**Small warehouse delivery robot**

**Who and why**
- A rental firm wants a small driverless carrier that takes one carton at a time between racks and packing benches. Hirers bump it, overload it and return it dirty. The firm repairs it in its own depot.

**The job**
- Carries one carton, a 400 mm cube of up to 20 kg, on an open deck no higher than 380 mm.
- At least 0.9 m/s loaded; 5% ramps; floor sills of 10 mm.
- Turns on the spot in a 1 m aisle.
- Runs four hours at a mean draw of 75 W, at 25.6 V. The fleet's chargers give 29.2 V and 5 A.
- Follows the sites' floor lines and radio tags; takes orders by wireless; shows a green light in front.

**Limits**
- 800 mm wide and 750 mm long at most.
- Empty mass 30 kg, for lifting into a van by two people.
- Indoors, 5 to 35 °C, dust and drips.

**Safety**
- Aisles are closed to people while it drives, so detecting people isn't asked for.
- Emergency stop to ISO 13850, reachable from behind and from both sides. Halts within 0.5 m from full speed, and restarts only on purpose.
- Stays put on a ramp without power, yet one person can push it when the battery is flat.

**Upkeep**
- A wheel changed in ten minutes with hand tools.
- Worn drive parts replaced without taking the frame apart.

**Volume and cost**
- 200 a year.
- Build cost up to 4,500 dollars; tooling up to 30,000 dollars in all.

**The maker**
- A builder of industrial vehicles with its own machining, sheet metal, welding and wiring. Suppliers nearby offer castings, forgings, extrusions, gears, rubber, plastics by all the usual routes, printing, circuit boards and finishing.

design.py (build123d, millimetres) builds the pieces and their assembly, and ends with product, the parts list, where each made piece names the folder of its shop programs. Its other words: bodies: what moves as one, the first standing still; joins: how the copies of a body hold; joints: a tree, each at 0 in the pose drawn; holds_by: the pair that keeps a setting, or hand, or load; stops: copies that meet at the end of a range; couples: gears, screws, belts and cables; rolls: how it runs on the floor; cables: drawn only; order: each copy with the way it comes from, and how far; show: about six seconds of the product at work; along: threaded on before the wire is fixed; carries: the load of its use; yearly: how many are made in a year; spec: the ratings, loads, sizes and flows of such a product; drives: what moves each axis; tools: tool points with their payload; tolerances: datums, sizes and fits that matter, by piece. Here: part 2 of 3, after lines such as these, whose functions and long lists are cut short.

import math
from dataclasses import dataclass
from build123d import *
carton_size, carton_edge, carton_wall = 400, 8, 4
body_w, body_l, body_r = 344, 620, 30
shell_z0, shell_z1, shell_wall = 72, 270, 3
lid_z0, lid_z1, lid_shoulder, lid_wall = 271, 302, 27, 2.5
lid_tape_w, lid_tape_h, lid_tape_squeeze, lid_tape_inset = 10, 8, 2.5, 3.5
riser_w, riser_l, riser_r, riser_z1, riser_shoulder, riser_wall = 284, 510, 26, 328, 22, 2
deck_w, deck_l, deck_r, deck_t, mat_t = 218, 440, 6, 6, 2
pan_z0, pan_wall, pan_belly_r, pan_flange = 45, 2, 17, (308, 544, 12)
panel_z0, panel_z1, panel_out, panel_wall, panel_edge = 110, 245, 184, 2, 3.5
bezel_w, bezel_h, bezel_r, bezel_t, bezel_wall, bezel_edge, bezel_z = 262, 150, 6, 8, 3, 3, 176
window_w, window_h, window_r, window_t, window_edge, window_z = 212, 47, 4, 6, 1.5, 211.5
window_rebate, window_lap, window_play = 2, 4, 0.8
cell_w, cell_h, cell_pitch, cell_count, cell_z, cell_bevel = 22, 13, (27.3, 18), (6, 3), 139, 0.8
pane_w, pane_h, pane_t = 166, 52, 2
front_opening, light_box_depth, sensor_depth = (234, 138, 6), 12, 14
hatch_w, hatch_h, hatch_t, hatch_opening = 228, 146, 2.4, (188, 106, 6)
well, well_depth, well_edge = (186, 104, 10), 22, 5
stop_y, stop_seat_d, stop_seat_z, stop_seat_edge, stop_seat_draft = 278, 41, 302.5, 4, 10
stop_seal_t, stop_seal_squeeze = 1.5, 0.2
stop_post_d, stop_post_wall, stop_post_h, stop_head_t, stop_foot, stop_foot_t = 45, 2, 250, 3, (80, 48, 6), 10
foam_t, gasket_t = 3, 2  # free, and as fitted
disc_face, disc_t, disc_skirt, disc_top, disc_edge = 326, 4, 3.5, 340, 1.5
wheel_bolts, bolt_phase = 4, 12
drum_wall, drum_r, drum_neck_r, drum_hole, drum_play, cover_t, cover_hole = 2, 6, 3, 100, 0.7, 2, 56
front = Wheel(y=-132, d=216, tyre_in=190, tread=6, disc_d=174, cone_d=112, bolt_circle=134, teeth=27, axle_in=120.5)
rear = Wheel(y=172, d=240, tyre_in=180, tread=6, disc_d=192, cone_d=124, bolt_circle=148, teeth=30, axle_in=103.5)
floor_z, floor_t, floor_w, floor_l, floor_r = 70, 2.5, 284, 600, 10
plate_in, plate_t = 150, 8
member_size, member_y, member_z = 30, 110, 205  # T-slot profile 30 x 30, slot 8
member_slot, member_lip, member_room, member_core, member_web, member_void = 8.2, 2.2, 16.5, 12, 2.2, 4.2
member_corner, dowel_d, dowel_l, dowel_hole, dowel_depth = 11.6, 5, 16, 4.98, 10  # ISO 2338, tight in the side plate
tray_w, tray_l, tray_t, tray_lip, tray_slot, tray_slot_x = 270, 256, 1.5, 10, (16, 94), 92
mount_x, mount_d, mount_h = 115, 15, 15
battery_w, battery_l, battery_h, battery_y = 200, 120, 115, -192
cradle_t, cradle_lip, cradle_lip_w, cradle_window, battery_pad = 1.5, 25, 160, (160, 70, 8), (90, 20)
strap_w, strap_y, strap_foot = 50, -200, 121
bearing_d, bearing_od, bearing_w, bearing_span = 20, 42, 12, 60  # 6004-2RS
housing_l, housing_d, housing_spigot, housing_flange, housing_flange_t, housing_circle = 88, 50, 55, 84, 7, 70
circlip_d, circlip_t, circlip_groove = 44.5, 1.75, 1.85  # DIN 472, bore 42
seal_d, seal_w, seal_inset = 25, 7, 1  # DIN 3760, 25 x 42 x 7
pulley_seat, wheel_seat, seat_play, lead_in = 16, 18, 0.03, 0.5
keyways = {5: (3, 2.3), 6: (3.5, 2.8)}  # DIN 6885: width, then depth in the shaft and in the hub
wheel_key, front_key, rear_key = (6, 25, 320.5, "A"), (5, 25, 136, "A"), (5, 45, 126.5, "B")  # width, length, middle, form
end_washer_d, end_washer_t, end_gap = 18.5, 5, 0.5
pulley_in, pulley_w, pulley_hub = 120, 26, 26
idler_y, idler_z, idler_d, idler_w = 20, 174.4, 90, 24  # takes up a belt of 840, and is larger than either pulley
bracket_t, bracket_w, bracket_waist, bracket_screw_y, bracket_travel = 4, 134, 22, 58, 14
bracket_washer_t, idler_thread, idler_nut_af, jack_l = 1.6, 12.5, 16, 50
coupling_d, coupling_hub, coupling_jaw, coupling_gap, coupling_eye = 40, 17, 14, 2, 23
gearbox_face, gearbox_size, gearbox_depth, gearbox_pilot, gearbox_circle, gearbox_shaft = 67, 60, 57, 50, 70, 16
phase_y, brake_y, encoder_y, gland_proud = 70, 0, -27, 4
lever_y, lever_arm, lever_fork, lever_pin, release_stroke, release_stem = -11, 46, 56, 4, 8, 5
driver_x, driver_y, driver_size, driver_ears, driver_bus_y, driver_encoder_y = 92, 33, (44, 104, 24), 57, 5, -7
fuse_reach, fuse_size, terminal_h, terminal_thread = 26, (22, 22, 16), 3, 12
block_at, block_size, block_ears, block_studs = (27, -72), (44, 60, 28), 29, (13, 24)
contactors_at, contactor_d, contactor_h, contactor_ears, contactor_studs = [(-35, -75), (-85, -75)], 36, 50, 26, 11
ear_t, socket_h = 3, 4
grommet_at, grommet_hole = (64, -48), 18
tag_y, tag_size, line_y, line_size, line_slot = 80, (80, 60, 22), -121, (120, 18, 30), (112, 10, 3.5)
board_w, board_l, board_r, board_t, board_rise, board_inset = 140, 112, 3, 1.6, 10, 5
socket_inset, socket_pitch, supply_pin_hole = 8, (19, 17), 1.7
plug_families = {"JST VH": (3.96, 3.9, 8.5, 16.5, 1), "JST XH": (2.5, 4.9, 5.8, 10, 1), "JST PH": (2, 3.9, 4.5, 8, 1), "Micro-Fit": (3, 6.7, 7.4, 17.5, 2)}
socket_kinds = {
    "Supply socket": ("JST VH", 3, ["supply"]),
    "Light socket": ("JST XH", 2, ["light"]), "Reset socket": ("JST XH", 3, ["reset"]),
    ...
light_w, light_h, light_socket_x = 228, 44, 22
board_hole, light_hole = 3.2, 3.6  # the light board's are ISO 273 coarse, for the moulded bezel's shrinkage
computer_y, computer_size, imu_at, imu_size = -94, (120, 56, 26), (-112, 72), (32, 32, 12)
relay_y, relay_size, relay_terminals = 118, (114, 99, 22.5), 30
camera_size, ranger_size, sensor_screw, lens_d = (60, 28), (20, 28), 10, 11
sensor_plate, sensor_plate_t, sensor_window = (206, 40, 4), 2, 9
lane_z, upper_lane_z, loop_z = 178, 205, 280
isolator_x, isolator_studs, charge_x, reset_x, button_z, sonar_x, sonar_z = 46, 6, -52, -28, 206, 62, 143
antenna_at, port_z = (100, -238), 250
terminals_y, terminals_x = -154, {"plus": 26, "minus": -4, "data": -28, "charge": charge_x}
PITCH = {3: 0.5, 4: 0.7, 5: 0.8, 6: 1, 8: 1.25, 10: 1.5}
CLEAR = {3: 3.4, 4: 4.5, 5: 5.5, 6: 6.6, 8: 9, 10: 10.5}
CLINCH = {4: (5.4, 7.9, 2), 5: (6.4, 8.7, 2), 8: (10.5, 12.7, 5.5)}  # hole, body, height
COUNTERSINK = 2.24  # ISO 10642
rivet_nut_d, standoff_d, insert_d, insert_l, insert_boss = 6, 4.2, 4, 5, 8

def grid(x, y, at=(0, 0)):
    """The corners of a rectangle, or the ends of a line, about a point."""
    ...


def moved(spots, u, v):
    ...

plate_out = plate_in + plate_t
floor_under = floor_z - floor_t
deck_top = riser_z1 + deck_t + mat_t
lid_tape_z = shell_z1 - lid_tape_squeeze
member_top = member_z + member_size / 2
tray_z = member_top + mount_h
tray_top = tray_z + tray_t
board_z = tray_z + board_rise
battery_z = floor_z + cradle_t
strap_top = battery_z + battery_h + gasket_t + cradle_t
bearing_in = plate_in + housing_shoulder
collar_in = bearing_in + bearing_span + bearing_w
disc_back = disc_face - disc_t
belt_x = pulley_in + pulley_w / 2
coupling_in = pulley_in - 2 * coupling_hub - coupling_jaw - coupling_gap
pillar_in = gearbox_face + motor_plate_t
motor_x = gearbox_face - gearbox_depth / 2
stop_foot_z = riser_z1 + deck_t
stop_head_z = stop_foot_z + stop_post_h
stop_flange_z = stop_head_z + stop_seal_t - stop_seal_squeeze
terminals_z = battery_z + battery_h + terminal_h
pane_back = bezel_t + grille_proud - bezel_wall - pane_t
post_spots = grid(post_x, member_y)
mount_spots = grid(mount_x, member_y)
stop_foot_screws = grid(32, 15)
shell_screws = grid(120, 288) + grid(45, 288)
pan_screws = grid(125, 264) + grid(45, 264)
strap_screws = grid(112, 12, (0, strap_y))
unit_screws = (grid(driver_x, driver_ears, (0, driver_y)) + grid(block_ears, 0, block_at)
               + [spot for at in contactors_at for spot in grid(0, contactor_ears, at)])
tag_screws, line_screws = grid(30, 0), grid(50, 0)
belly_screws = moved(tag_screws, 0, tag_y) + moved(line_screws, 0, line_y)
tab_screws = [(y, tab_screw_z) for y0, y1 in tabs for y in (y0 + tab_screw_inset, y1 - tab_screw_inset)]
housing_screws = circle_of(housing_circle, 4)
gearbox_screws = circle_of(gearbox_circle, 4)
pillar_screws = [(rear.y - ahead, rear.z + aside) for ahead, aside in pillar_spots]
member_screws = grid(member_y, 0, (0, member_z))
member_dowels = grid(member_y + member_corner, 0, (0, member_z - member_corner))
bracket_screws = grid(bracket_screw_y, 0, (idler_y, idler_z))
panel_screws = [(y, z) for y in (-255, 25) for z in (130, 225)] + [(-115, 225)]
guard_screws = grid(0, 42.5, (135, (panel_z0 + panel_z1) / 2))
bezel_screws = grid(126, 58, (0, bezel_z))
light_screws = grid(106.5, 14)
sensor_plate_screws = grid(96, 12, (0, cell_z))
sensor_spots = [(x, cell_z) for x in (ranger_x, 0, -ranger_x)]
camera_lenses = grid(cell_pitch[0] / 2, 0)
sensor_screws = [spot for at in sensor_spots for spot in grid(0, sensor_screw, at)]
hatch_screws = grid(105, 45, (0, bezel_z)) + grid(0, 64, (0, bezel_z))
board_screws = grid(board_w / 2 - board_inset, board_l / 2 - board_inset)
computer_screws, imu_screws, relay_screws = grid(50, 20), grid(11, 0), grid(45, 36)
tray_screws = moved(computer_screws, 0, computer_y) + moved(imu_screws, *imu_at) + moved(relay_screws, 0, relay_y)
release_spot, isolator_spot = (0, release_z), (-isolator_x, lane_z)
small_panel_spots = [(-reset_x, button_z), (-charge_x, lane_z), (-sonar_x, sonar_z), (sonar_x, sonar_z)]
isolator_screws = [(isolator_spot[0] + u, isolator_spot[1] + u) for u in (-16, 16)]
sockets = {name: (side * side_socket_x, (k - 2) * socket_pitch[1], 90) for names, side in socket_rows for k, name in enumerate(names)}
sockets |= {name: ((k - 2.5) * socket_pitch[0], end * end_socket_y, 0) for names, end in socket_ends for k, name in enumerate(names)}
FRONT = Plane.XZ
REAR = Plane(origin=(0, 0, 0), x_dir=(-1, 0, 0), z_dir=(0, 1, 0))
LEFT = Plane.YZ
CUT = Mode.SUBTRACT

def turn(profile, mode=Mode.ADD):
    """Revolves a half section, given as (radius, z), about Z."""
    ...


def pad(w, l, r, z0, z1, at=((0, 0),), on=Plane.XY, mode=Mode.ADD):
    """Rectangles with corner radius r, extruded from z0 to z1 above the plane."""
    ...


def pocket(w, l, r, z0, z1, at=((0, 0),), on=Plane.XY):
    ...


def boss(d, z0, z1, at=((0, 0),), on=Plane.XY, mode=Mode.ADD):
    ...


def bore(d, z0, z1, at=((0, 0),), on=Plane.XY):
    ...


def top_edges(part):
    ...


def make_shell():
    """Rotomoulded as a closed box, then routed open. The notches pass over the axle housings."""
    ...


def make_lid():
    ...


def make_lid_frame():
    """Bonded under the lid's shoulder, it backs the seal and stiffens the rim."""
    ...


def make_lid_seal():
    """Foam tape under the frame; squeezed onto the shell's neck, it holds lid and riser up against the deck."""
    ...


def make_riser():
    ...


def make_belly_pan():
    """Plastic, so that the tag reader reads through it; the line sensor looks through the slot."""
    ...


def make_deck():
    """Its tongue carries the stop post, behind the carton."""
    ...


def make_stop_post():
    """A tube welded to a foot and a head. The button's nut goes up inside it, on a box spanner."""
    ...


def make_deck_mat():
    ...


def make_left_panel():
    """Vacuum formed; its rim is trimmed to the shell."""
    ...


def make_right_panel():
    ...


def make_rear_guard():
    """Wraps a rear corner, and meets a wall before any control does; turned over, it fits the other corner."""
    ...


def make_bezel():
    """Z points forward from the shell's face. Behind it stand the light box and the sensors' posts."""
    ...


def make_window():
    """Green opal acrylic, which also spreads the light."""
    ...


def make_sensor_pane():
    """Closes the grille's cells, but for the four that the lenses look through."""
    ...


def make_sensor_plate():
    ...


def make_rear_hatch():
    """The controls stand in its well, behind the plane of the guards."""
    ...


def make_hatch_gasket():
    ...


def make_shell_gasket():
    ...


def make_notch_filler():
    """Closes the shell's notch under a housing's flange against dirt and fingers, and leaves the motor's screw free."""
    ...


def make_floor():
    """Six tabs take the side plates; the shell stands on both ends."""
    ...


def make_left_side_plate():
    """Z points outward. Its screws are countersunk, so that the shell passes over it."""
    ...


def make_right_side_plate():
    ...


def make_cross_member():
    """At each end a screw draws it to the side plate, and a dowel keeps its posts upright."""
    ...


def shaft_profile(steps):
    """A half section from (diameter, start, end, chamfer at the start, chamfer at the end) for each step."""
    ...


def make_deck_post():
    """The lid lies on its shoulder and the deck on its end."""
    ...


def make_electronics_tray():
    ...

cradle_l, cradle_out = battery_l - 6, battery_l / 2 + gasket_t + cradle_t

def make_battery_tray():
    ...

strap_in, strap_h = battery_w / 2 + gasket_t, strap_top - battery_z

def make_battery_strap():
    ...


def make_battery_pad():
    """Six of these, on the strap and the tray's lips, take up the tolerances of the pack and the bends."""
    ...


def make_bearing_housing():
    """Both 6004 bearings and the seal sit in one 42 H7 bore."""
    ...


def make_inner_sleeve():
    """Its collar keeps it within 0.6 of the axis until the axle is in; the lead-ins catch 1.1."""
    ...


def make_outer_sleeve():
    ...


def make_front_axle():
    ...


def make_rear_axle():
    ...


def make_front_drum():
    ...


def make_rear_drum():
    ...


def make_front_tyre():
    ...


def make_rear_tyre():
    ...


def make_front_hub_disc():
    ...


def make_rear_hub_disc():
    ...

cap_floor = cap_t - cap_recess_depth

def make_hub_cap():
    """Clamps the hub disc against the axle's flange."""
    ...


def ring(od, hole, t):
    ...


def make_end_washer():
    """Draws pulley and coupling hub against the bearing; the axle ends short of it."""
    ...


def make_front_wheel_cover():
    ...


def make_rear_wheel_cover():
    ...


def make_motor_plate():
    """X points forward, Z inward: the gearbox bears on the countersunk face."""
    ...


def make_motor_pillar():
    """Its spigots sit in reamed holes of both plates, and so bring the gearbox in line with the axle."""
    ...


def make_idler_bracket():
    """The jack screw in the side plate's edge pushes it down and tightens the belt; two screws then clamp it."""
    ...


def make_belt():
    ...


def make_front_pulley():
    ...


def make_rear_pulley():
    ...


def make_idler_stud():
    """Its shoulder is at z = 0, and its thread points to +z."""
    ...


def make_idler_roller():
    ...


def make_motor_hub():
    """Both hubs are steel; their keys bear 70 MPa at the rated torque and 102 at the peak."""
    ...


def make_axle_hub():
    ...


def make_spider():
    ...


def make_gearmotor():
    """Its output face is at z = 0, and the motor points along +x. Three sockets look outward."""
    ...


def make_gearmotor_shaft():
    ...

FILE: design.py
def make_brake_lever():
    """A fork on two pins in the brake's case. Pulled toward +y, it lifts the armature against its springs."""
    with BuildPart() as lever:
        boss(lever_fork, -3, 3, on=FRONT)
        split(bisect_by=Plane.XY.offset(-lever_pin))
        pad(8, 3, 0, 0, lever_arm + 4)
        bore(lever_fork - 4, -3, 3, on=FRONT)
        for way in (1, -1):
            boss(lever_pin, way * 20.1, way * (lever_fork / 2 - 1), on=LEFT)
        bore(2, -3, 3, [(0, lever_arm)], FRONT)
    return lever.part


def make_key(width, length, form):
    """DIN 6885: form A has round ends, form B square ones."""
    with BuildPart() as key:
        with BuildSketch(LEFT):
            SlotOverall(length, width, 90) if form == "A" else Rectangle(width, length)
        extrude(amount=width)
    return key.part


def race(od, hole, seat):
    """A bearing's ring, with the edges of its seat broken."""
    with BuildPart() as part:
        add(ring(od, hole, bearing_w))
        chamfer(part.edges().filter_by(GeomType.CIRCLE).filter_by(lambda edge: abs(2 * edge.radius - seat) < 0.01), 0.5)
    return part.part


def make_inner_ring():
    return race(27, bearing_d, bearing_d)


def make_outer_ring():
    return race(bearing_od, 27.2, bearing_od)


def make_circlip():
    with BuildPart() as clip:
        boss(circlip_d, 0, circlip_t)
        bore(37, 0, circlip_t)
        pocket(10, 8, 0, 0, circlip_t, [(circlip_d / 2 - 3, 0)])
    return clip.part


def make_lip_seal():
    r, R = seal_d / 2, bearing_od / 2
    with BuildPart() as seal:
        turn([(R, 0), (R, seal_w), (r + 1, seal_w), (r + 0.5, 4), (r - 0.1, 2), (r + 1, 0.5), (r + 2.5, 0.5), (r + 2.5, seal_w - 1.5),
              (R - 1.5, seal_w - 1.5), (R - 1.5, 0)])
    return seal.part


# ---------------------------------------------------------------- electrics
def bare_board(w, l, screws, hole):
    with BuildPart() as board:
        pad(w, l, board_r, 0, board_t)
        bore(hole, 0, board_t, screws)
    return board.part


def make_control_board():
    x, y, _ = sockets["supply"]
    with BuildPart() as board:
        add(bare_board(board_w, board_l, board_screws, board_hole))
        bore(supply_pin_hole, 0, board_t, [(x, y + k * plug_families["JST VH"][0]) for k in (-1, 0, 1)])
    return board.part


def make_light_board():
    return bare_board(light_w, light_h, light_screws, light_hole)


def socket_size(kind):
    family, ways, _ = socket_kinds[kind]
    pitch, first, width, height, rows = plug_families[family]
    return first + pitch * (ways // rows - 1), width, height


def make_socket(kind):
    """A header with its plug in; the slot keys it."""
    w, l, h = socket_size(kind)
    with BuildPart() as socket:
        pad(w, l, 0, 0, h - 3)
        pad(w - 2, l - 1.6, 0, h - 3, h)
        pocket(1.5, 0.8, 0, 3, h, [(w / 2 - 2.5, 0.4 - l / 2)])
    return socket.part


plus_terminal = (terminals_x["plus"], terminals_y - battery_y)


def make_battery():
    """Its terminals and sockets look up, ahead of the tray, where a hand reaches them with the lid off."""
    top = battery_h + terminal_h
    with BuildPart() as pack:
        pad(battery_w, battery_l, 0, 0, battery_h)
        fillet(pack.edges(), 3)
        boss(14, battery_h, top, [(x, terminals_y - battery_y) for x in terminals_x.values()])
        bore(6, top - terminal_thread, top, [plus_terminal])
    return pack.part


def floor_unit(size, ears):
    """A box on a foot whose two ears take M4 screws."""
    w, l, h = size
    x, y = (2 * max(spot[k] for spot in ears) + 10 for k in (0, 1))
    pad(w, l, 3, 0, h)
    pad(max(x, 16), max(y, 16), 3, 0, ear_t)
    bore(CLEAR[4], 0, ear_t, ears)


driver_sockets = [(0, y - driver_y) for y in (phase_y, sockets["left driver"][1], driver_encoder_y)]


def make_driver():
    w, l, h = driver_size
    with BuildPart() as driver:
        floor_unit(driver_size, grid(0, driver_ears))
        pocket(3, l, 0, h - 6, h, grid(12, 0) + grid(17, 0))
        pad(12, 16, 1, h, h + socket_h, driver_sockets)
        pad(14, 10, 1, -w / 2 - 2, w / 2 + 2, [(driver_bus_y - driver_y, 10)], LEFT)
    return driver.part


def make_fuse_holder():
    """Screwed onto the battery's plus terminal, so that no lead is unfused."""
    w, l, h = fuse_size
    with BuildPart() as holder:
        pad(fuse_reach + w, l, 3, 0, ear_t, [(fuse_reach / 2, 0)])
        pad(w, l, 3, ear_t, ear_t + h, [(fuse_reach, 0)])
        boss(10, ear_t + h, ear_t + h + socket_h, [(fuse_reach, 0)])
        bore(CLEAR[6], 0, ear_t)
    return holder.part


def make_distribution_block():
    with BuildPart() as block:
        floor_unit(block_size, grid(block_ears, 0))
        boss(10, block_size[2], block_size[2] + socket_h, grid(*block_studs) + grid(block_studs[0], 0))
        pad(14, 10, 1, 0, block_size[1] / 2 + 2, grid(block_studs[0], 0, (0, 10)), REAR)
    return block.part


def make_contactor():
    with BuildPart() as contactor:
        floor_unit((16, 16, ear_t), grid(0, contactor_ears))
        boss(contactor_d, 0, contactor_h)
        boss(9, contactor_h, contactor_h + socket_h, grid(0, contactor_studs))
        pad(6, 8, 1, contactor_h, contactor_h + socket_h, [(-contactor_studs, 0)])
    return contactor.part


def module(size, screws):
    """A cased module, screwed on from behind its base."""
    pad(size[0], size[1], 3, 0, size[2])
    bore(3, 0, 8, screws)


def make_tag_reader():
    with BuildPart() as reader:
        module(tag_size, tag_screws)
    return reader.part


def make_line_sensor():
    with BuildPart() as sensor:
        module(line_size, line_screws)
        bore(6, line_size[2] - 1, line_size[2], [(14 * (k - 3.5), 0) for k in range(8)])
    return sensor.part


def make_computer():
    w, l, h = computer_size
    with BuildPart() as computer:
        module(computer_size, computer_screws)
        pocket(4, l, 0, h - 6, h, [(8 * k, 0) for k in range(-1, 7)] + [(-8 * k, 0) for k in range(5, 7)])
        pad(14, 8, 1, h, h + socket_h, [(sockets["computer"][0], 10)])
    return computer.part


def make_inertial_unit():
    with BuildPart() as unit:
        module(imu_size, imu_screws)
        pad(12, 6, 1, imu_size[2], imu_size[2] + socket_h)
    return unit.part


def make_safety_relay():
    with BuildPart() as relay:
        module(relay_size, relay_screws)
        pad(52, 10, 1, relay_size[2], relay_size[2] + socket_h, [(0, -relay_terminals)])
    return relay.part


def front_sensor(size, lenses):
    depth = sensor_depth + pane_back
    with BuildPart() as sensor:
        module((*size, depth - 1), grid(0, sensor_screw))
        boss(lens_d, depth - 1, depth + pane_t, lenses)
        boss(sensor_window - 1, -sensor_plate_t - 1, 0)
    return sensor.part


def make_depth_camera():
    return front_sensor(camera_size, camera_lenses)


def make_range_sensor():
    return front_sensor(ranger_size, [(0, 0)])


def make_antenna():
    with BuildPart() as antenna:
        pad(60, 20, 2, 0, 2)
    return antenna.part


panel_tail_l, stop_tail_l, isolator_l = 30, 42, 38


def panel_unit(neck, tail, head):
    """Its flange bears on the panel at z = 0; the threaded neck ends in a socket."""
    with BuildPart() as unit:
        turn([(0, -tail), (neck / 2 - 2, -tail), (neck / 2 - 2, -16), (neck / 2, -16), (neck / 2, 0), *head])
    return unit.part


def make_stop_button():
    return panel_unit(22, stop_tail_l, [(15, 0), (15, 6), (11, 8), (11, 16), (20, 16), (20, 25, 6), (0, 27)])


def make_stop_seal():
    """Keeps drips out of the post's upward hole."""
    return ring(30, 22, stop_seal_t)


def make_release_sleeve():
    with BuildPart() as sleeve:
        add(panel_unit(22, stop_tail_l, [(14, 0), (13, 4), (0, 4)]))
        bore(release_stem + 0.1, -stop_tail_l, 4)
    return sleeve.part


release_eye = stop_tail_l + release_stroke + 4


def make_release_handle():
    """Pulled out, it latches, draws both brake levers and opens the stop circuit, so that the robot can be pushed but can't drive."""
    with BuildPart() as handle:
        turn(shaft_profile([(8, -release_eye, -stop_tail_l - release_stroke, lead_in, 0), (release_stem, -stop_tail_l - release_stroke, 4, 0, 0), (9, 4, 16, 0, 0)]))
        pad(40, 10, 4, 14, 20)
        fillet(top_edges(handle), 2)
    return handle.part


def make_reset_button():
    return panel_unit(16, panel_tail_l, [(10, 0), (9, 3), (6, 3), (6, 4.5), (0, 4.5)])


def make_charge_socket():
    return panel_unit(16, panel_tail_l, [(10, 0), (10, 2), (8, 2), (8, 9), (6.5, 9), (6.5, 1), (0, 1)])


def make_sonar():
    return panel_unit(16, panel_tail_l, [(10, 0), (9.5, 2), (7, 2), (7, 1.5), (0, 1.5)])


def make_isolator():
    """Its body bears on the inside of the hatch at z = 0."""
    with BuildPart() as isolator:
        pad(44, 44, 4, -isolator_l, 0)
        boss(30, 0, 8)
        pad(8, 28, 2, 8, 22)
        boss(9, -isolator_l - socket_h, -isolator_l, grid(isolator_studs, 0))
        bore(4, -10, 0, moved(isolator_screws, -isolator_spot[0], -isolator_spot[1]))
    return isolator.part


def round_grommet(t, inside):
    with BuildPart() as grommet:
        boss(grommet_hole, 0, t)
        boss(grommet_hole + 3, t, t + 2)
        boss(grommet_hole + 1.6, -2, 0)
        bore(inside, -2, t + 2)
    return grommet.part


def make_floor_grommet():
    return round_grommet(floor_t, grommet_hole - 5)


def make_lid_grommet():
    """Slit, so that it closes round the stop's cable once the plug is through."""
    return round_grommet(lid_wall, 4.5)


def make_tray_grommet():
    w, l = tray_slot
    with BuildPart() as grommet:
        for more, z0, z1, mode in ((0, 0, tray_t, Mode.ADD), (3, -1.5, 0, Mode.ADD), (3, tray_t, tray_t + 1.5, Mode.ADD), (-4, -1.5, tray_t + 1.5, CUT)):
            with BuildSketch(Plane.XY.offset(z0)):
                SlotOverall(l + more, w + more, 90)
            extrude(amount=z1 - z0, mode=mode)
    return grommet.part


def make_cable_holder():
    with BuildPart() as holder:
        pad(26, 20, 2, -7, member_z - member_size / 2 - lane_z)
        bore(6, -10, 10, grid(isolator_studs, 0), FRONT)
    return holder.part


def make_rubber_mount():
    with BuildPart() as mount:
        boss(mount_d, 0, mount_h)
        bore(4, 0, 6)
        bore(4, mount_h - 6, mount_h)
    return mount.part


def make_carton():
    with BuildPart() as carton:
        pad(carton_size, carton_size, 0, 0, carton_size)
        fillet(carton.edges(), carton_edge)
        pocket(carton_size - 2 * carton_wall, carton_size - 2 * carton_wall, carton_edge, carton_wall, carton_size - carton_wall)
    return carton.part


# ---------------------------------------------------------------- fasteners
# Screws in the axles, wheels, coupling, motor mounts and frame, and the jack screws, are set with medium threadlocker
def hex_socket(across, z0, z1):
    with BuildSketch(Plane.XY.offset(z0)) as sketch:
        RegularPolygon(across / 2, 6, major_radius=False)
    extrude(sketch.sketch, z1 - z0, mode=CUT)


def screw(d, length, head, key, socket):
    with BuildPart() as bolt:
        turn([(0, -length), (0.4 * d, -length), (d / 2, 0.1 * d - length), *head])
        hex_socket(key, head[-1][1] - socket, head[-1][1])
    return bolt.part


def make_cap_screw(d, length):
    r, key = {4: (3.5, 3), 5: (4.25, 4), 6: (5, 5), 8: (6.5, 6)}[d]
    return screw(d, length, [(d / 2, 0), (r, 0), (r, 0.9 * d), (r - 0.1 * d, d), (0, d)], key, 0.55 * d)


def make_button_screw(d, length):
    r, key, h = *{3: (2.85, 2), 4: (3.8, 2.5), 6: (5.25, 4), 8: (7, 5)}[d], 0.55 * d
    return screw(d, length, [(d / 2, 0), (r, 0), (r, 0.15 * h), (0.9 * r, 0.42 * h), (0.7 * r, 0.76 * h), (0.45 * r, h), (0, h)], key, 0.6 * h)


def make_countersunk_screw(d, length):
    r = COUNTERSINK * d / 2
    return screw(d, length, [(d / 2, d / 2 - r), (r, 0), (0, 0)], {5: 3, 6: 4, 8: 5}[d], 0.4 * d)


def make_set_screw():
    return screw(5, 8, [(2.5, 0), (0, 0)], 2.5, 3)


def make_nut(d, across, height):
    with BuildPart() as nut:
        with BuildSketch():
            RegularPolygon(across / 2, 6, major_radius=False)
        extrude(amount=height)
        bore(d, 0, height)
    return nut.part


def make_hex_screw(d, length):
    across, height = {5: (8, 3.5), 6: (10, 4)}[d]
    with BuildPart() as bolt:
        with BuildSketch():
            RegularPolygon(across / 2, 6, major_radius=False)
        extrude(amount=height)
        turn(shaft_profile([(d, -length, 0, 0.6, 0)]))
    return bolt.part


def make_clinch_nut(d):
    shank, body, height = CLINCH[d]
    with BuildPart() as nut:
        boss(body, 0, height)
        boss(shank, -0.9, 0)
        bore(d, -0.9, height)
    return nut.part


def make_rivet_nut():
    """Its head is as thick as the fitted gaskets, which it keeps from being crushed."""
    with BuildPart() as nut:
        boss(10, 0, gasket_t)
        boss(rivet_nut_d, -8, 0)
        bore(4, -8, gasket_t)
    return nut.part


def make_insert():
    with BuildPart() as insert:
        boss(insert_d, -insert_l, 0)
        bore(3, -insert_l, 0)
    return insert.part


def make_panel_boss():
    """Its foot is bonded to the panel, and its end bears on the shell."""
    high = panel_out - panel_wall - body_w / 2
    with BuildPart() as nut:
        boss(7, 0, high)
        boss(16, high - 1, high)
        bore(3, 0, high - 2)
    return nut.part


def make_dowel():
    with BuildPart() as pin:
        turn(shaft_profile([(dowel_d, 0, dowel_l, lead_in, lead_in)]))
    return pin.part


def make_standoff():
    return ring(standoff_d, 3, board_rise)


# ---------------------------------------------------------------- places
SIDES = (1, -1)  # left, right
stations = [(wheel, side) for wheel in (front, rear) for side in SIDES]
OVER = Rot(180, 0, 0)


def on_axle(wheel, side, out=0, clock=(0, 0, 1)):
    """Z along that axle, outward; X points up, where the keys lie."""
    return Plane((side * out, wheel.y, wheel.z), clock, (side, 0, 0)).location


def on_motor(side, out):
    return on_axle(rear, side, out, (0, -1, 0))


def on_side(side, out, spot=(0, 0)):
    """Z outward at the spot (y, z) of that side, Y up."""
    return Plane((side * out, *spot), (0, side, 0), (side, 0, 0)).location


def on_face(plane, out, spot=(0, 0)):
    return plane.location * Pos(*spot, out)


def at_all_axles(out, spots=((0, 0),)):
    return [on_axle(wheel, side, out) * Pos(*spot) for wheel, side in stations for spot in spots]


def at_axles(wheel, out):
    return [on_axle(wheel, side, out) for side in SIDES]


def at_sides(out, spots):
    return [on_side(side, out, spot) for side in SIDES for spot in spots]


def at_height(z, spots, down=False):
    return [Pos(*spot, z) * (OVER if down else Pos()) for spot in spots]


def at_face(plane, out, spots, back=False):
    return [on_face(plane, out, spot) * (OVER if back else Pos()) for spot in spots]


def placed(piece, places):
    return [place * piece for place in places]


def on_board(kind, *others):
    """The sockets of that kind on the control board, and at other places."""
    spots = [sockets[name] for name in socket_kinds[kind][2]]
    return placed(make_socket(kind), [Pos(x, y, board_z + board_t) * Rot(0, 0, angle) for x, y, angle in spots] + list(others))


nose, hatch_in = body_l / 2, body_l / 2 + gasket_t
hatch_out = hatch_in + hatch_t
well_in, well_out = hatch_in - well_depth, hatch_out - well_depth
guard_spots = [(-side * x, z) for side in SIDES for x, z in guard_screws]
guard_turn = Pos(0, 0, panel_z0 + panel_z1) * Rot(0, 180, 0)
light_spots = moved(light_screws, 0, window_z)
light_back = nose - light_box_depth - board_t
sensor_back = nose - sensor_depth - sensor_plate_t
bracket_in = plate_in - bracket_t
pad_places = (at_height(strap_top - cradle_t, grid(battery_w / 4, 0, (0, strap_y)), down=True)
              + [place * OVER * Rot(0, 0, 90) for place in at_sides(strap_in, [(strap_y, battery_z + battery_h / 2)])]
              + [on_face(plane, cradle_out - cradle_t + way * battery_y, (0, floor_z + cradle_lip - 1 - battery_pad[1] / 2)) * OVER
                 for plane, way in ((FRONT, -1), (REAR, 1))])
holders_x = (isolator_x, charge_x - isolator_studs)

if __name__ == "__main__":
    assembly = Compound(children=[
        Pos() * make_floor(),  # Floor-1
        on_side(1, plate_in) * make_left_side_plate(),  # Left side plate-1
        on_side(-1, plate_in) * make_right_side_plate(),  # Right side plate-1
        *placed(make_cross_member(), [Pos(0, way * member_y, member_z) * Rot(0, 0, 90 - 90 * way) for way in (-1, 1)]),  # Cross member
        *placed(make_deck_post(), at_height(member_top, post_spots)),  # Deck post
        Pos(0, 0, riser_z1) * make_deck(),  # Deck-1
        Pos(0, 0, riser_z1 + deck_t) * make_deck_mat(),  # Deck mat-1
        Pos(0, 0, deck_top) * make_carton(),  # Carton-1
        *placed(make_clinch_nut(5), [place * OVER for place in at_sides(plate_in - floor_t, tab_screws)]),  # Tab nut
        *placed(make_countersunk_screw(5, 16), at_sides(plate_out, tab_screws)),  # Tab screw
        *placed(make_countersunk_screw(8, 25), at_sides(plate_out, member_screws)),  # Member screw
        *placed(make_dowel(), at_sides(plate_out - dowel_l, member_dowels)),  # Member dowel
        *placed(make_cap_screw(6, 35), at_height(member_z - member_core / 2, post_spots, down=True)),  # Post screw
        *placed(make_countersunk_screw(6, 20), at_height(riser_z1 + deck_t, post_spots)),  # Deck screw

        Pos() * make_shell(),  # Shell-1
        Pos() * make_lid(),  # Lid-1
        Pos(0, 0, lid_tape_z + lid_tape_h) * make_lid_frame(),  # Lid frame-1
        Pos(0, 0, lid_tape_z) * make_lid_seal(),  # Lid seal-1
        Pos() * make_riser(),  # Riser-1
        Pos() * make_belly_pan(),  # Belly pan-1
        Pos() * make_left_panel(),  # Left panel-1
        Pos() * make_right_panel(),  # Right panel-1
        *placed(make_rear_guard(), [Pos(), guard_turn]),  # Rear guard
        on_face(FRONT, nose) * make_bezel(),  # Bezel-1
        on_face(FRONT, nose + bezel_t - window_rebate, (0, window_z)) * make_window(),  # Window-1
        on_face(FRONT, nose + pane_back, (0, cell_z)) * make_sensor_pane(),  # Sensor pane-1
        on_face(FRONT, sensor_back) * make_sensor_plate(),  # Sensor plate-1
        on_face(REAR, hatch_in) * make_rear_hatch(),  # Rear hatch-1
        on_face(REAR, hatch_in - foam_t) * make_hatch_gasket(),  # Hatch gasket-1
        *placed(make_shell_gasket(), at_height(floor_z, grid(0, shell_screws[0][1]))),  # Shell gasket
        *placed(make_rivet_nut(), at_height(shell_z0, shell_screws, down=True) + at_face(REAR, nose, hatch_screws)),  # Rivet nut
        *placed(make_button_screw(4, 12), at_height(floor_under, shell_screws, down=True)),  # Shell screw
        *placed(make_button_screw(4, 10), at_face(REAR, hatch_out, hatch_screws) + at_face(REAR, well_out, isolator_screws)),  # Hatch screw
        *placed(make_clinch_nut(4), at_height(floor_z, pan_screws) + at_height(floor_under, strap_screws + unit_screws, down=True)),  # Floor nut
        *placed(make_button_screw(4, 8), at_height(floor_under - pan_wall, pan_screws, down=True)),  # Pan screw
        *placed(make_panel_boss(), at_sides(body_w / 2, panel_screws)),  # Panel boss
        *placed(make_insert(), at_face(REAR, nose, guard_spots, back=True)),  # Trim insert
        *placed(make_button_screw(3, 8), [place * OVER for place in at_sides(body_w / 2 - shell_wall, panel_screws)]
                + at_face(REAR, nose - shell_wall, guard_spots, back=True)),  # Trim screw
        *placed(make_insert(), at_face(FRONT, nose, bezel_screws, back=True) + at_face(FRONT, nose - light_box_depth, light_spots, back=True)
                + at_face(FRONT, nose - sensor_depth, sensor_plate_screws, back=True)),  # Bezel insert
        *placed(make_button_screw(3, 8), at_face(FRONT, nose - shell_wall, bezel_screws, back=True)),  # Bezel screw
        *placed(make_button_screw(3, 6), at_face(FRONT, light_back, light_spots, back=True)),  # Light screw
        *placed(make_button_screw(3, 6), at_face(FRONT, sensor_back, sensor_plate_screws + sensor_screws, back=True)),  # Sensor screw

        *placed(make_bearing_housing(), at_all_axles(plate_in)),  # Bearing housing
        *placed(make_cap_screw(6, 16), at_all_axles(plate_out + housing_flange_t, housing_screws)),  # Housing screw
        *placed(make_notch_filler(), [on_side(side, plate_out, (wheel.y, wheel.z)) for wheel, side in stations]),  # Notch filler
        *placed(make_outer_ring(), at_all_axles(bearing_in) + at_all_axles(bearing_in + bearing_span)),  # Outer ring
        *placed(make_inner_ring(), at_all_axles(bearing_in) + at_all_axles(bearing_in + bearing_span)),  # Inner ring
        *placed(make_outer_sleeve(), at_all_axles(bearing_in + bearing_w)),  # Outer sleeve
        *placed(make_inner_sleeve(), at_all_axles(bearing_in + bearing_w)),  # Inner sleeve
        *placed(make_circlip(), at_all_axles(collar_in)),  # Circlip
        *placed(make_lip_seal(), at_all_axles(plate_in + housing_l - seal_inset - seal_w)),  # Lip seal
        *placed(make_front_axle(), at_axles(front, 0)),  # Front axle
        *placed(make_rear_axle(), at_axles(rear, 0)),  # Rear axle
        *placed(make_key(*front_key[:2], front_key[3]), [place * Pos(pulley_seat / 2 - keyways[5][0], 0) for place in at_axles(front, front_key[2])]),  # Front key
        *placed(make_key(*rear_key[:2], rear_key[3]), [place * Pos(pulley_seat / 2 - keyways[5][0], 0) for place in at_axles(rear, rear_key[2])]),  # Rear key
        *placed(make_key(*wheel_key[:2], wheel_key[3]), at_all_axles(wheel_key[2], [(wheel_seat / 2 - keyways[6][0], 0)])),  # Wheel key
        *placed(make_front_pulley(), at_axles(front, pulley_in)),  # Front pulley
        *placed(make_rear_pulley(), at_axles(rear, pulley_in)),  # Rear pulley
        *placed(make_end_washer(), [place * OVER for wheel in (front, rear) for place in at_axles(wheel, wheel.axle_in - end_gap)]),  # End washer
        *placed(make_cap_screw(6, 20), [place * OVER for wheel in (front, rear) for place in at_axles(wheel, wheel.axle_in - end_gap - end_washer_t)]),  # End screw
        *placed(make_belt(), [on_face(LEFT, side * belt_x) for side in SIDES]),  # Belt
        *placed(make_idler_bracket(), at_sides(bracket_in, [(idler_y, idler_z)])),  # Idler bracket
        *placed(make_idler_stud(), at_sides(bracket_in, [(idler_y, idler_z)])),  # Idler stud
        *placed(make_idler_roller(), at_sides(belt_x - idler_w / 2, [(idler_y, idler_z)])),  # Idler roller
        *placed(make_nut(10, idler_nut_af, 8.4), at_sides(plate_in, [(idler_y, idler_z)])),  # Idler nut
        *placed(make_hex_screw(5, jack_l), at_height(idler_z + idler_nut_af / 2 + jack_l, grid(plate_in + plate_t / 2, 0, (0, idler_y)))),  # Jack screw
        *placed(ring(12, 6.4, bracket_washer_t), at_sides(bracket_in - bracket_washer_t, bracket_screws)),  # Bracket washer
        *placed(make_hex_screw(6, 14), [place * OVER for place in at_sides(bracket_in - bracket_washer_t, bracket_screws)]),  # Bracket screw
        *placed(make_axle_hub(), at_axles(rear, pulley_in - coupling_hub)),  # Axle hub
        *placed(make_spider(), at_axles(rear, coupling_in + coupling_hub + coupling_gap)),  # Spider
        *placed(make_motor_hub(), at_axles(rear, coupling_in)),  # Motor hub
        *placed(make_set_screw(), [place * Pos(gearbox_shaft / 2 + 10, 0) * Rot(0, 90, 0) for place in at_axles(rear, coupling_in + coupling_hub / 2)]),  # Set screw
        *placed(make_gearmotor(), [on_motor(side, gearbox_face) for side in SIDES]),  # Gearmotor
        *placed(make_gearmotor_shaft(), at_axles(rear, gearbox_face)),  # Gearmotor shaft
        *placed(make_brake_lever(), at_height(rear.z, grid(motor_x, 0, (0, lever_y)))),  # Brake lever
        *placed(make_motor_plate(), [on_motor(side, pillar_in) * OVER for side in SIDES]),  # Motor plate
        *placed(make_cap_screw(5, 16), [on_motor(side, pillar_in) * Pos(*spot) for side in SIDES for spot in gearbox_screws]),  # Gearbox screw
        *placed(make_motor_pillar(), at_sides(pillar_in, pillar_screws)),  # Motor pillar
        *placed(make_countersunk_screw(6, 20), [place * OVER for place in at_sides(gearbox_face, pillar_screws)] + at_sides(plate_out, pillar_screws)),  # Pillar screw

        *placed(make_front_tyre(), at_axles(front, 0)),  # Front tyre
        *placed(make_rear_tyre(), at_axles(rear, 0)),  # Rear tyre
        *placed(make_front_drum(), at_axles(front, 0)),  # Front drum
        *placed(make_rear_drum(), at_axles(rear, 0)),  # Rear drum
        *placed(make_front_hub_disc(), at_axles(front, 0)),  # Front hub disc
        *placed(make_rear_hub_disc(), at_axles(rear, 0)),  # Rear hub disc
        *placed(make_front_wheel_cover(), at_axles(front, front.tyre_in)),  # Front wheel cover
        *placed(make_rear_wheel_cover(), at_axles(rear, rear.tyre_in)),  # Rear wheel cover
        *placed(make_clinch_nut(8), [on_axle(wheel, side, disc_back - drum_wall) * Pos(*spot) * OVER for wheel, side in stations for spot in wheel.bolts]),  # Wheel nut
        *placed(make_cap_screw(8, 12), [on_axle(wheel, side, disc_face) * Pos(*spot) for wheel, side in stations for spot in wheel.bolts]),  # Wheel bolt
        *placed(make_hub_cap(), at_all_axles(disc_top)),  # Hub cap
        *placed(make_button_screw(8, 25), at_all_axles(disc_top + cap_floor)),  # Cap screw

        Pos(0, battery_y, floor_z) * make_battery_tray(),  # Battery tray-1
        Pos(0, battery_y, battery_z) * make_battery(),  # Battery-1
        *placed(make_battery_pad(), pad_places),  # Battery pad
        Pos(0, strap_y, battery_z) * make_battery_strap(),  # Battery strap-1
        *placed(make_cap_screw(4, 10), at_height(battery_z + cradle_t, strap_screws) + at_height(floor_z + ear_t, unit_screws)),  # Floor screw
        *placed(make_driver(), at_height(floor_z, grid(driver_x, 0, (0, driver_y)))),  # Motor driver
        Pos(terminals_x["plus"], terminals_y, terminals_z) * make_fuse_holder(),  # Main fuse-1
        Pos(terminals_x["plus"], terminals_y, terminals_z + ear_t) * make_cap_screw(6, 12),  # Terminal screw-1
        Pos(*block_at, floor_z) * make_distribution_block(),  # Distribution block-1
        *placed(make_contactor(), at_height(floor_z, contactors_at)),  # Contactor
        Pos(*grommet_at, floor_under) * make_floor_grommet(),  # Floor grommet-1
        Pos(0, tag_y, floor_under) * OVER * make_tag_reader(),  # Tag reader-1
        Pos(0, line_y, floor_under) * OVER * make_line_sensor(),  # Line sensor-1
        *placed(make_button_screw(3, 8), at_height(floor_z, belly_screws) + at_height(tray_z, tray_screws, down=True)),  # Module screw
        *placed(make_cable_holder(), at_height(lane_z, [(x, member_y) for x in holders_x])),  # Cable holder
        *placed(make_rubber_mount(), at_height(member_top, mount_spots)),  # Rubber mount
        *placed(make_cap_screw(4, 25), at_height(member_z - member_core / 2, mount_spots, down=True)),  # Mount screw
        Pos(0, 0, tray_z) * make_electronics_tray(),  # Electronics tray-1
        *placed(make_button_screw(4, 6), at_height(tray_top, mount_spots)),  # Tray screw
        *placed(make_tray_grommet(), at_height(tray_z, grid(tray_slot_x, 0))),  # Tray grommet
        *placed(make_standoff(), at_height(tray_z, board_screws)),  # Standoff
        Pos(0, 0, board_z) * make_control_board(),  # Control board-1
        *placed(make_button_screw(3, 6), at_height(board_z + board_t, board_screws)),  # Board screw
        *on_board("Supply socket"),  # Supply socket
        *on_board("Light socket", on_face(FRONT, light_back, (light_socket_x, window_z)) * OVER),  # Light socket
        *on_board("Reset socket"),  # Reset socket
        *on_board("Socket"),  # Socket
        *on_board("Driver socket"),  # Driver socket
        *on_board("Sensor socket"),  # Sensor socket
        *on_board("Sonar socket"),  # Sonar socket
        *on_board("Service socket"),  # Service socket
        *on_board("Brake socket"),  # Brake socket
        *on_board("Contactor socket"),  # Contactor socket
        *on_board("Stop socket"),  # Stop socket
        *on_board("Relay socket"),  # Relay socket
        Pos(0, computer_y, tray_top) * make_computer(),  # Computer-1
        Pos(*imu_at, tray_top) * make_inertial_unit(),  # Inertial unit-1
        Pos(0, relay_y, tray_top) * make_safety_relay(),  # Safety relay-1
        on_face(FRONT, light_back, (0, window_z)) * make_light_board(),  # Light board-1
        on_face(FRONT, nose - sensor_depth, sensor_spots[1]) * make_depth_camera(),  # Depth camera-1
        *placed(make_range_sensor(), at_face(FRONT, nose - sensor_depth, sensor_spots[::2])),  # Range sensor
        Pos(*antenna_at, lid_z1 - lid_wall) * OVER * make_antenna(),  # Antenna-1
        Pos(0, stop_y, stop_foot_z) * make_stop_post(),  # Stop post-1
        *placed(make_cap_screw(6, 16), at_height(riser_z1, moved(stop_foot_screws, 0, stop_y), down=True)),  # Foot screw
        Pos(0, stop_y, stop_seat_z - lid_wall) * make_lid_grommet(),  # Lid grommet-1
        Pos(0, stop_y, stop_flange_z - stop_seal_t) * make_stop_seal(),  # Stop seal-1
        Pos(0, stop_y, stop_flange_z) * make_stop_button(),  # Stop button-1
        on_face(REAR, well_out, release_spot) * make_release_sleeve(),  # Release sleeve-1
        on_face(REAR, well_out, release_spot) * make_release_handle(),  # Release handle-1
        *placed(make_nut(22, 27, 5), at_height(stop_head_z - stop_head_t, [(0, stop_y)], down=True) + at_face(REAR, well_in, [release_spot], back=True)),  # Stop nut
        on_face(REAR, well_in, isolator_spot) * make_isolator(),  # Isolator-1
        on_face(REAR, well_out, small_panel_spots[0]) * make_reset_button(),  # Reset button-1
        on_face(REAR, well_out, small_panel_spots[1]) * make_charge_socket(),  # Charge socket-1
        *placed(make_sonar(), at_face(REAR, well_out, small_panel_spots[2:])),  # Sonar
        *placed(make_nut(16, 19, 4), at_face(REAR, well_in, small_panel_spots, back=True)),  # Panel nut
    ])


# ---------------------------------------------------------------- the product
def made(name, material, finish):
    return {name: {"folder": name.lower().replace(" ", "_"), "material": material, "finish": finish}}

def bought(name, what, finish=None, grams=None, **more):
    return {name: {key: value for key, value in {"bought": what, "finish": finish, "grams": grams, **more}.items() if value}}


def threads(d, z0, z1, spots=((0, 0),), male=False, pitch=None):
    return [{"male": male, "d": d, "pitch": pitch or PITCH[d], "from": [*spot, z0], "to": [*spot, z1]} for spot in spots]


def copies(name, first, last=None):
    return [f"{name}-{k}" for k in range(first, (last or first) + 1)]


def share(name, each, k):
    """The k-th set, from 1, of a piece that comes in sets."""
    return copies(name, each * (k - 1) + 1, each * k)


GREY, DARK, BLACK, SILVER = "#c0c2b8", "#2c2a28", "#1e1e1e", "aluminium"
AL_CUT, AL_SHEET = "aluminium 6061-T6", "aluminium 5052-H32"
neck_thread = lambda d: threads(d, 0, -16, male=True, pitch=1)
pieces = {
    **made("Shell", "HDPE", f"{GREY} plastic"), **made("Lid", "ABS", f"{GREY} plastic"),
    **made("Lid frame", "ABS", f"{GREY} plastic"),
    **made("Riser", "ABS", f"{DARK} plastic"), **made("Belly pan", "ABS", f"{DARK} plastic"),
    **made("Left panel", "ABS", f"{GREY} plastic"), **made("Right panel", "ABS", f"{GREY} plastic"),
    **made("Rear guard", "PA12", f"{GREY} paint"), **made("Bezel", "ABS", f"{DARK} plastic"),
    **made("Window", "acrylic", "#12c412 plastic"), **made("Sensor pane", "acrylic", f"{DARK} plastic"),
    **made("Sensor plate", AL_SHEET, SILVER), **made("Rear hatch", "ABS", f"{DARK} plastic"),
    **made("Hatch gasket", "foam", f"{BLACK} foam"), **made("Shell gasket", "foam", f"{BLACK} foam"),
    **made("Notch filler", "ABS", f"{BLACK} plastic"),
    **made("Deck", AL_CUT, f"{DARK} paint"), **made("Deck mat", "rubber NBR", f"{DARK} rubber"),
    **made("Stop post", AL_CUT, "#e8c818 paint"),
    **made("Deck post", AL_CUT, SILVER), **made("Cross member", "aluminium 6063-T6", SILVER),
    **made("Floor", AL_SHEET, "black anodised aluminium"),
    **made("Left side plate", AL_CUT, "black anodised aluminium"), **made("Right side plate", AL_CUT, "black anodised aluminium"),
    **made("Electronics tray", AL_SHEET, SILVER), **made("Battery tray", AL_SHEET, SILVER),
    **made("Battery strap", AL_SHEET, SILVER), **made("Battery pad", "foam", f"{BLACK} foam"),
    **made("Bearing housing", AL_CUT, SILVER), **made("Inner sleeve", AL_CUT, SILVER), **made("Outer sleeve", AL_CUT, SILVER),
    **made("Front axle", "steel C45", "blackened steel"), **made("Rear axle", "steel C45", "blackened steel"),
    **made("End washer", "steel C45", "blackened steel"),
    **made("Motor plate", AL_CUT, SILVER), **made("Motor pillar", AL_CUT, SILVER), **made("Idler bracket", "mild steel S235", "zinc steel"),
    **made("Front drum", AL_SHEET, SILVER), **made("Rear drum", AL_SHEET, SILVER),
    **made("Front tyre", "rubber NR", "#262422 rubber"), **made("Rear tyre", "rubber NR", "#262422 rubber"),
    **made("Front hub disc", AL_CUT, "polished aluminium"), **made("Rear hub disc", AL_CUT, "polished aluminium"),
    **made("Hub cap", AL_CUT, "polished aluminium"),
    **made("Front wheel cover", "ABS", "#262422 plastic"), **made("Rear wheel cover", "ABS", "#262422 plastic"),
    **made("Control board", "FR4", "green plastic"), **made("Light board", "FR4", "white plastic"),

    **bought("Carton", "corrugated carton 400 x 400 x 400", "#d9b68c paint", 600, material="card", prop=True),
    **bought("Gearmotor", motor := "brushless gear motor 24 V 200 W 3000 rpm, right-angle 36:1, with spring brake 0.2 N m, release lever, winding thermistor and encoder 500 lines",
             "#3a3d42 paint", 2350, threads=threads(5, 0, -12, gearbox_screws)),
    **bought("Gearmotor shaft", motor, "steel", 110), **bought("Brake lever", motor, "zinc steel", 15),
    **bought("Motor hub", "jaw coupling hub 40 in steel, bore 16 with keyway", "blackened steel", 160, material="steel C45",
             threads=[{"male": False, "d": 5, "pitch": PITCH[5], "from": [coupling_d / 2, 0, coupling_hub / 2], "to": [gearbox_shaft / 2 + keyways[5][1], 0, coupling_hub / 2]}]),
    **bought("Axle hub", "jaw coupling hub 40 in steel, bore 16 with keyway and no set screw", "blackened steel", 160, material="steel C45"),
    **bought("Spider", "jaw coupling spider 40, polyurethane 98 Shore A, 21 N m rated and 42 at most", "red plastic", 8, material="TPU"),
    **bought("Front pulley", "timing pulley HTD 27-8M-20, bore 16 with keyway", SILVER, 215, material=AL_CUT),
    **bought("Rear pulley", "timing pulley HTD 30-8M-20 with flanges, bore 16 with keyway", SILVER, 290, material=AL_CUT),
    **bought("Belt", "timing belt HTD 840-8M-20", "black rubber", 95, material="rubber CR"),
    **bought("Idler stud", idler := f"idler roller {idler_d} x {idler_w} on ball bearings, with M10 stud", "steel", 30, threads=threads(10, 0, idler_thread, male=True)),
    **bought("Idler roller", idler, "white plastic", 130),
    **bought("Outer ring", "BEARING 6004"), **bought("Inner ring", "BEARING 6004"),
    **bought("Circlip", "circlip DIN 472 42 x 1.75", "blackened steel", 5, material="spring steel", flexible=True),
    **bought("Lip seal", "shaft seal DIN 3760 25 x 42 x 7", "black rubber", 10, material="rubber NBR"),
    **{name: {"bought": f"parallel key DIN 6885 {form} {w} x {w} x {l}", "finish": "steel", "material": "steel C45"}
       for name, (w, l, _, form) in (("Front key", front_key), ("Rear key", rear_key), ("Wheel key", wheel_key))},
    **bought("Battery", "LiFePO4 battery 25.6 V 15 Ah 30 A with BMS protection, thermistor and a fused charge port", "#24508c plastic", 3400,
             threads=threads(6, battery_h + terminal_h, battery_h + terminal_h - terminal_thread, [plus_terminal])),
    **bought("Motor driver", "brushless motor driver 24 V 15 A, CAN, with its own logic supply and an enable input", "#30343a paint", 170),
    **bought("Main fuse", "battery terminal fuse MRBF 30 A in its holder", "black plastic", 45),
    **bought("Distribution block", "distribution block 3-pole 24 V 60 A with fused 5 A outlets for logic and precharge", "#707478 plastic", 90),
    **bought("Contactor", "DC contactor 50 A with mirror contact, coil 24 V 3 W", "black plastic", 120),
    **bought("Safety relay", "safety relay 24 V 2 W, two channels with cross-short detection, monitored reset, two 6 A contacts", "#e8c818 plastic", 160,
             threads=threads(3, 0, 8, relay_screws)),
    **bought("Release sleeve", release := f"latching pull handle 22 mm, stroke {release_stroke}, with two NC contacts 24 V", "steel", 45, threads=neck_thread(22)),
    **bought("Release handle", release, "#e8c818 plastic", 15),
    **bought("Isolator", "battery isolator switch 48 V 63 A", "#b02018 plastic", 90, threads=threads(4, 0, -10, [(-16, -16), (16, 16)])),
    **bought("Stop button", "emergency stop switch 22 mm, two NC contacts 24 V 3 A", "red plastic", 40, threads=neck_thread(22)),
    **bought("Stop seal", f"rubber washer 22 x 30 x {stop_seal_t}", "black rubber", 1, material="rubber EPDM"),
    **bought("Reset button", "push button switch 16 mm 24 V", "steel", 15, threads=neck_thread(16)),
    **bought("Charge socket", "charge socket GX16, 29.2 V 5 A", "steel", 15, threads=neck_thread(16)),
    **bought("Sonar", "ultrasonic range sensor M16, 5 V", "black plastic", 15, threads=neck_thread(16)),
    **bought("Stop nut", "panel nut M22 x 1", "black plastic", 2, threads=threads(22, 0, 5, pitch=1)),
    **bought("Panel nut", "panel nut M16 x 1", "steel", 3, threads=threads(16, 0, 4, pitch=1)),
    **bought("Computer", "fanless computer 24 V 15 W with WLAN and CAN", "#8a8e94 paint", 220, threads=threads(3, 0, 8, computer_screws)),
    **bought("Inertial unit", "inertial measurement unit 5 V", "#c86a18 plastic", 15, threads=threads(3, 0, 8, imu_screws)),
    **bought("Tag reader", "RFID tag reader 24 V 1 W, CAN", "#d8b020 plastic", 80, threads=threads(3, 0, 8, tag_screws)),
    **bought("Line sensor", "infrared line sensor 24 V 1 W, CAN", "black plastic", 45, threads=threads(3, 0, 8, line_screws)),
    **bought("Depth camera", "infrared time-of-flight depth camera, USB 5 V 2 W", "black plastic", 35, threads=threads(3, 0, 8, grid(0, sensor_screw))),
    **bought("Range sensor", "infrared time-of-flight range sensor 5 V", "black plastic", 10, threads=threads(3, 0, 8, grid(0, sensor_screw))),
    **bought("Antenna", "self-adhesive WLAN antenna", "black plastic", 4),
    **{kind: {"bought": f"{family} {ways}-way header with plug", "finish": "white plastic" if "JST" in family else "black plastic", "grams": 2}
       for kind, (family, ways, _) in socket_kinds.items()},
    **bought("Panel boss", "bonding standoff M3 x 10 on a foot of 16", "zinc steel", 4, threads=threads(3, 0, 8)),
    **bought("Floor grommet", "rubber grommet for an 18 hole", "black rubber", 1, material="rubber EPDM"),
    **bought("Lid grommet", "slit rubber grommet for an 18 hole and a 4 cable", "black rubber", 2, material="rubber EPDM"),
    **bought("Tray grommet", "oval rubber grommet for a 16 x 94 slot", "black rubber", 4, material="rubber EPDM"),
    **bought("Cable holder", "self-adhesive cable holder, 2 x 6", "white plastic", 5, material="PA6"),
    **bought("Lid seal", f"self-adhesive EPDM foam tape {lid_tape_w} x {lid_tape_h}", "#8c8e88 foam", 20, material="foam"),
    **bought("Rubber mount", "rubber-metal mount 15 x 15, M4 both ends", "black rubber", 7, threads=threads(4, 0, 6) + threads(4, mount_h, mount_h - 6)),
    **bought("Rivet nut", "rivet nut M4 with spacer head", "zinc steel", 2, threads=threads(4, gasket_t, -8)),
    **bought("Wheel nut", "self-clinching nut M8", "zinc steel", 3, threads=threads(8, CLINCH[8][2], -0.9)),
    **bought("Wheel bolt", "ISO4762 M8x12", "stainless steel"), **bought("Cap screw", "ISO7380 M8x25"),
    **{name: {"bought": size} for name, size in {
        "Tab nut": "CLINCH M5", "Floor nut": "CLINCH M4", "Standoff": "STANDOFF M3x10", "Idler nut": "ISO4032 M10",
        "Trim insert": "INSERT M3x5", "Bezel insert": "INSERT M3x5", "Set screw": "ISO4026 M5x8",
        "Tab screw": "ISO10642 M5x16", "Member screw": "ISO10642 M8x25", "Deck screw": "ISO10642 M6x20", "Pillar screw": "ISO10642 M6x20",
        "Post screw": "ISO4762 M6x35", "Housing screw": "ISO4762 M6x16", "Foot screw": "ISO4762 M6x16", "End screw": "ISO4762 M6x20",
        "Bracket screw": "ISO4017 M6x14", "Bracket washer": "ISO7089 M6", "Jack screw": f"ISO4017 M5x{jack_l}",
        "Member dowel": f"ISO2338 {dowel_d}x{dowel_l}", "Terminal screw": "ISO4762 M6x12",
        "Gearbox screw": "ISO4762 M5x16", "Floor screw": "ISO4762 M4x10", "Mount screw": "ISO4762 M4x25",
        "Shell screw": "ISO7380 M4x12", "Hatch screw": "ISO7380 M4x10", "Pan screw": "ISO7380 M4x8",
        "Tray screw": "ISO7380 M4x6", "Trim screw": "ISO7380 M3x8", "Bezel screw": "ISO7380 M3x8", "Module screw": "ISO7380 M3x8",
        "Light screw": "ISO7380 M3x6", "Sensor screw": "ISO7380 M3x6", "Board screw": "ISO7380 M3x6"}.items()},
}

# Stations 1 to 4: left front, right front, left rear, right rear.
side_names = ("left", "right")
station_names = [f"{side} {end}" for end in ("front", "rear") for side in side_names]


def own(part, k):
    """The copy at station k of a piece that comes in a front and a rear size."""
    return f"{'Front' if k < 3 else 'Rear'} {part}-{(k - 1) % 2 + 1}"


def turning_with_axle(k):
    turning = [own(part, k) for part in ("axle", "key", "pulley", "tyre", "drum", "hub disc", "wheel cover")]
    turning += [f"{name}-{k}" for name in ("Inner ring", "Inner sleeve", "Wheel key", "End washer", "End screw", "Hub cap", "Cap screw")]
    turning += [f"Inner ring-{k + 4}", *share("Wheel nut", wheel_bolts, k), *share("Wheel bolt", wheel_bolts, k)]
    return turning + [f"{name}-{k - 2}" for name in ("Axle hub", "Spider", "Motor hub", "Set screw", "Gearmotor shaft") if k > 2]


def joined(kind, host, guests):
    return [[guest, host, kind] for guest in guests]


board_sockets = [copy for kind, (_, _, names) in socket_kinds.items() for copy in copies(kind, 1, len(names))]
joins = [
    # Nuts and standoffs are self-clinching: the sheet flows into an undercut round each shank
    *joined("press", "Floor-1", copies("Tab nut", 1, 12) + copies("Floor nut", 1, 22)),
    *joined("press", "Electronics tray-1", copies("Standoff", 1, 4)),
    *joined("crimp", "Shell-1", copies("Rivet nut", 1, 14)),
    # The inserts are knurled and melted in
    *joined("press", "Rear guard-1", share("Trim insert", 2, 1)), *joined("press", "Rear guard-2", share("Trim insert", 2, 2)),
    *joined("press", "Bezel-1", copies("Bezel insert", 1, 12)),
    *joined("press", "Left side plate-1", share("Member dowel", 2, 1)), *joined("press", "Right side plate-1", share("Member dowel", 2, 2)),
    *joined("glue", "Left panel-1", share("Panel boss", 5, 1)), *joined("glue", "Right panel-1", share("Panel boss", 5, 2)),
    *joined("glue", "Bezel-1", ["Window-1", "Sensor pane-1"]), *joined("glue", "Lid-1", ["Lid frame-1", "Antenna-1"]),
    ["Lid seal-1", "Lid frame-1", "glue"],
    *joined("glue", "Floor-1", copies("Shell gasket", 1, 2)), *joined("glue", "Cross member-2", copies("Cable holder", 1, 2)),
    *joined("solder", "Control board-1", board_sockets), ["Light socket-2", "Light board-1", "solder"],
    *joined("glue", "Battery strap-1", copies("Battery pad", 1, 4)), *joined("glue", "Battery tray-1", copies("Battery pad", 5, 6)),
    ["Hatch gasket-1", "Rear hatch-1", "glue"],
    ["Deck mat-1", "Deck-1", "glue"], ["Carton-1", "Deck mat-1", "rests"],
]
for k in range(1, 5):
    # The outer rings are a push fit in H7, held by shoulder, sleeve and circlip; the seal is tight, and drawn at size
    joins += joined("press", f"Bearing housing-{k}", [f"Outer ring-{k}", f"Outer ring-{k + 4}", f"Lip seal-{k}"])
    joins += joined("press", own("axle", k), [f"Inner ring-{k}", f"Inner ring-{k + 4}"])
    # The wheel nuts are self-clinching too
    joins += joined("press", own("drum", k), share("Wheel nut", wheel_bolts, k))
    joins += [[own("tyre", k), own("drum", k), "overmould"], [own("wheel cover", k), own("drum", k), "glue"]]
    joins += [[f"Notch filler-{k}", f"{side_names[(k - 1) % 2].title()} side plate-1", "glue"]]

# ---------------------------------------------------------------- order of assembly
UP, DOWN, AHEAD, BEHIND = [0, 0, 1], [0, 0, -1], [0, -1, 0], [0, 1, 0]


def put(what, way=None, travel=30):
    return {"put": [what] if isinstance(what, str) else what, **({"from": way, "travel": travel} if way else {})}


def group(name, *steps):
    return {"group": name, "steps": list(steps)}


def outward(k):
    return [SIDES[(k - 1) % 2], 0, 0]


def inward(k):
    return [-SIDES[(k - 1) % 2], 0, 0]


def axle_unit(k):
    out = outward(k)
    return group(f"axle unit {k}", put(f"Bearing housing-{k}"), put([f"Outer ring-{k}", f"Inner ring-{k}"], out, 95),
                 put([f"Outer sleeve-{k}", f"Inner sleeve-{k}"], out, 85), put([f"Outer ring-{k + 4}", f"Inner ring-{k + 4}"], out, 35),
                 put(f"Circlip-{k}", out, 20), put(f"Lip seal-{k}", out, 15), put(own("axle", k), out, 145),
                 put([own("key", k), f"Wheel key-{k}"], UP, 10))


def drive_side(s):
    out, back = outward(s), inward(s)
    return [
        axle_unit(s), axle_unit(s + 2),
        group(f"idler {s}", put(f"Idler bracket-{s}"), put([f"Idler stud-{s}", f"Idler roller-{s}"], back, 20), put(f"Idler nut-{s}", out, 15)),
        group(f"motor {s}", put(f"Motor plate-{s}"), put(share("Motor pillar", 3, s), out, 10), put(share("Pillar screw", 3, s), back),
              put([f"Gearmotor-{s}", f"Gearmotor shaft-{s}", f"Brake lever-{s}"], back, 35), put(share("Gearbox screw", 4, s), out),
              put(f"Motor hub-{s}", out, 90), put(f"Set screw-{s}", UP, 15)),
        group(f"{side_names[s - 1]} side", put(f"{side_names[s - 1].title()} side plate-1"),
              put(f"@axle unit {s}", out, 45), put(f"@axle unit {s + 2}", out, 65),
              put(share("Housing screw", 4, s) + share("Housing screw", 4, s + 2), out), put([f"Notch filler-{s}", f"Notch filler-{s + 2}"], out, 20),
              put([f"Front pulley-{s}", f"Rear pulley-{s}"], back, 60),
              {"put": [f"Belt-{s}"], "in_place": "wound"},  # endless: hooked over the rear flange and slid onto the front pulley
              put(f"Axle hub-{s}", back), put([f"End washer-{s}", f"End washer-{s + 2}"], back), put([f"End screw-{s}", f"End screw-{s + 2}"], back, 40),
              put(f"@idler {s}", back, 45), put(share("Bracket washer", 2, s), back, 10), put(share("Bracket screw", 2, s), back),
              put(f"Jack screw-{s}", UP, 50), put(f"Spider-{s}", back, 20), put(f"@motor {s}", back, 70), put(share("Pillar screw", 3, s + 2), out)),
    ]


def wheel_unit(k):
    return group(f"wheel {k}", put(own("drum", k)),
                 {"put": [own("tyre", k)], "in_place": "poured"},  # pressed and vulcanised onto the drum
                 put(share("Wheel nut", wheel_bolts, k), inward(k), 150), put(own("hub disc", k), outward(k)),
                 put(share("Wheel bolt", wheel_bolts, k), outward(k)), put(own("wheel cover", k), inward(k), 10))


def cross_unit(k):
    return group(f"cross member {k}", put(f"Cross member-{k}"), put(share("Deck post", 2, k) + share("Rubber mount", 2, k), UP, 10),
                 put(share("Post screw", 2, k) + share("Mount screw", 2, k), DOWN, 50),
                 *([put(copies("Cable holder", 1, 2), DOWN, 10)] if k == 2 else []))


order = [
    put("Floor-1"), put(share("Tab nut", 6, 1), inward(1), 10), put(share("Tab nut", 6, 2), inward(2), 10),
    put(copies("Floor nut", 1, 8), UP, 10), put(copies("Floor nut", 9, 22), DOWN, 10), put("Floor grommet-1", UP, 10),
    put(["Tag reader-1", "Line sensor-1"], DOWN, 10), put(copies("Module screw", 1, 4), UP),
    put(["Distribution block-1", *copies("Contactor", 1, 2), *copies("Motor driver", 1, 2)], UP, 40),
    put(copies("Floor screw", 5, 14), UP, 60),
    group("cradle", put("Battery tray-1"), put(copies("Battery pad", 5, 6), UP)), put("@cradle", UP, 40), put("Battery-1", UP, 70),
    group("strap", put("Battery strap-1"), put(copies("Battery pad", 1, 4), AHEAD, 50)), put("@strap", UP, 130), put(copies("Floor screw", 1, 4), UP, 130),
    *drive_side(1), put("@left side", UP, 140), put(share("Tab screw", 6, 1), outward(1)),
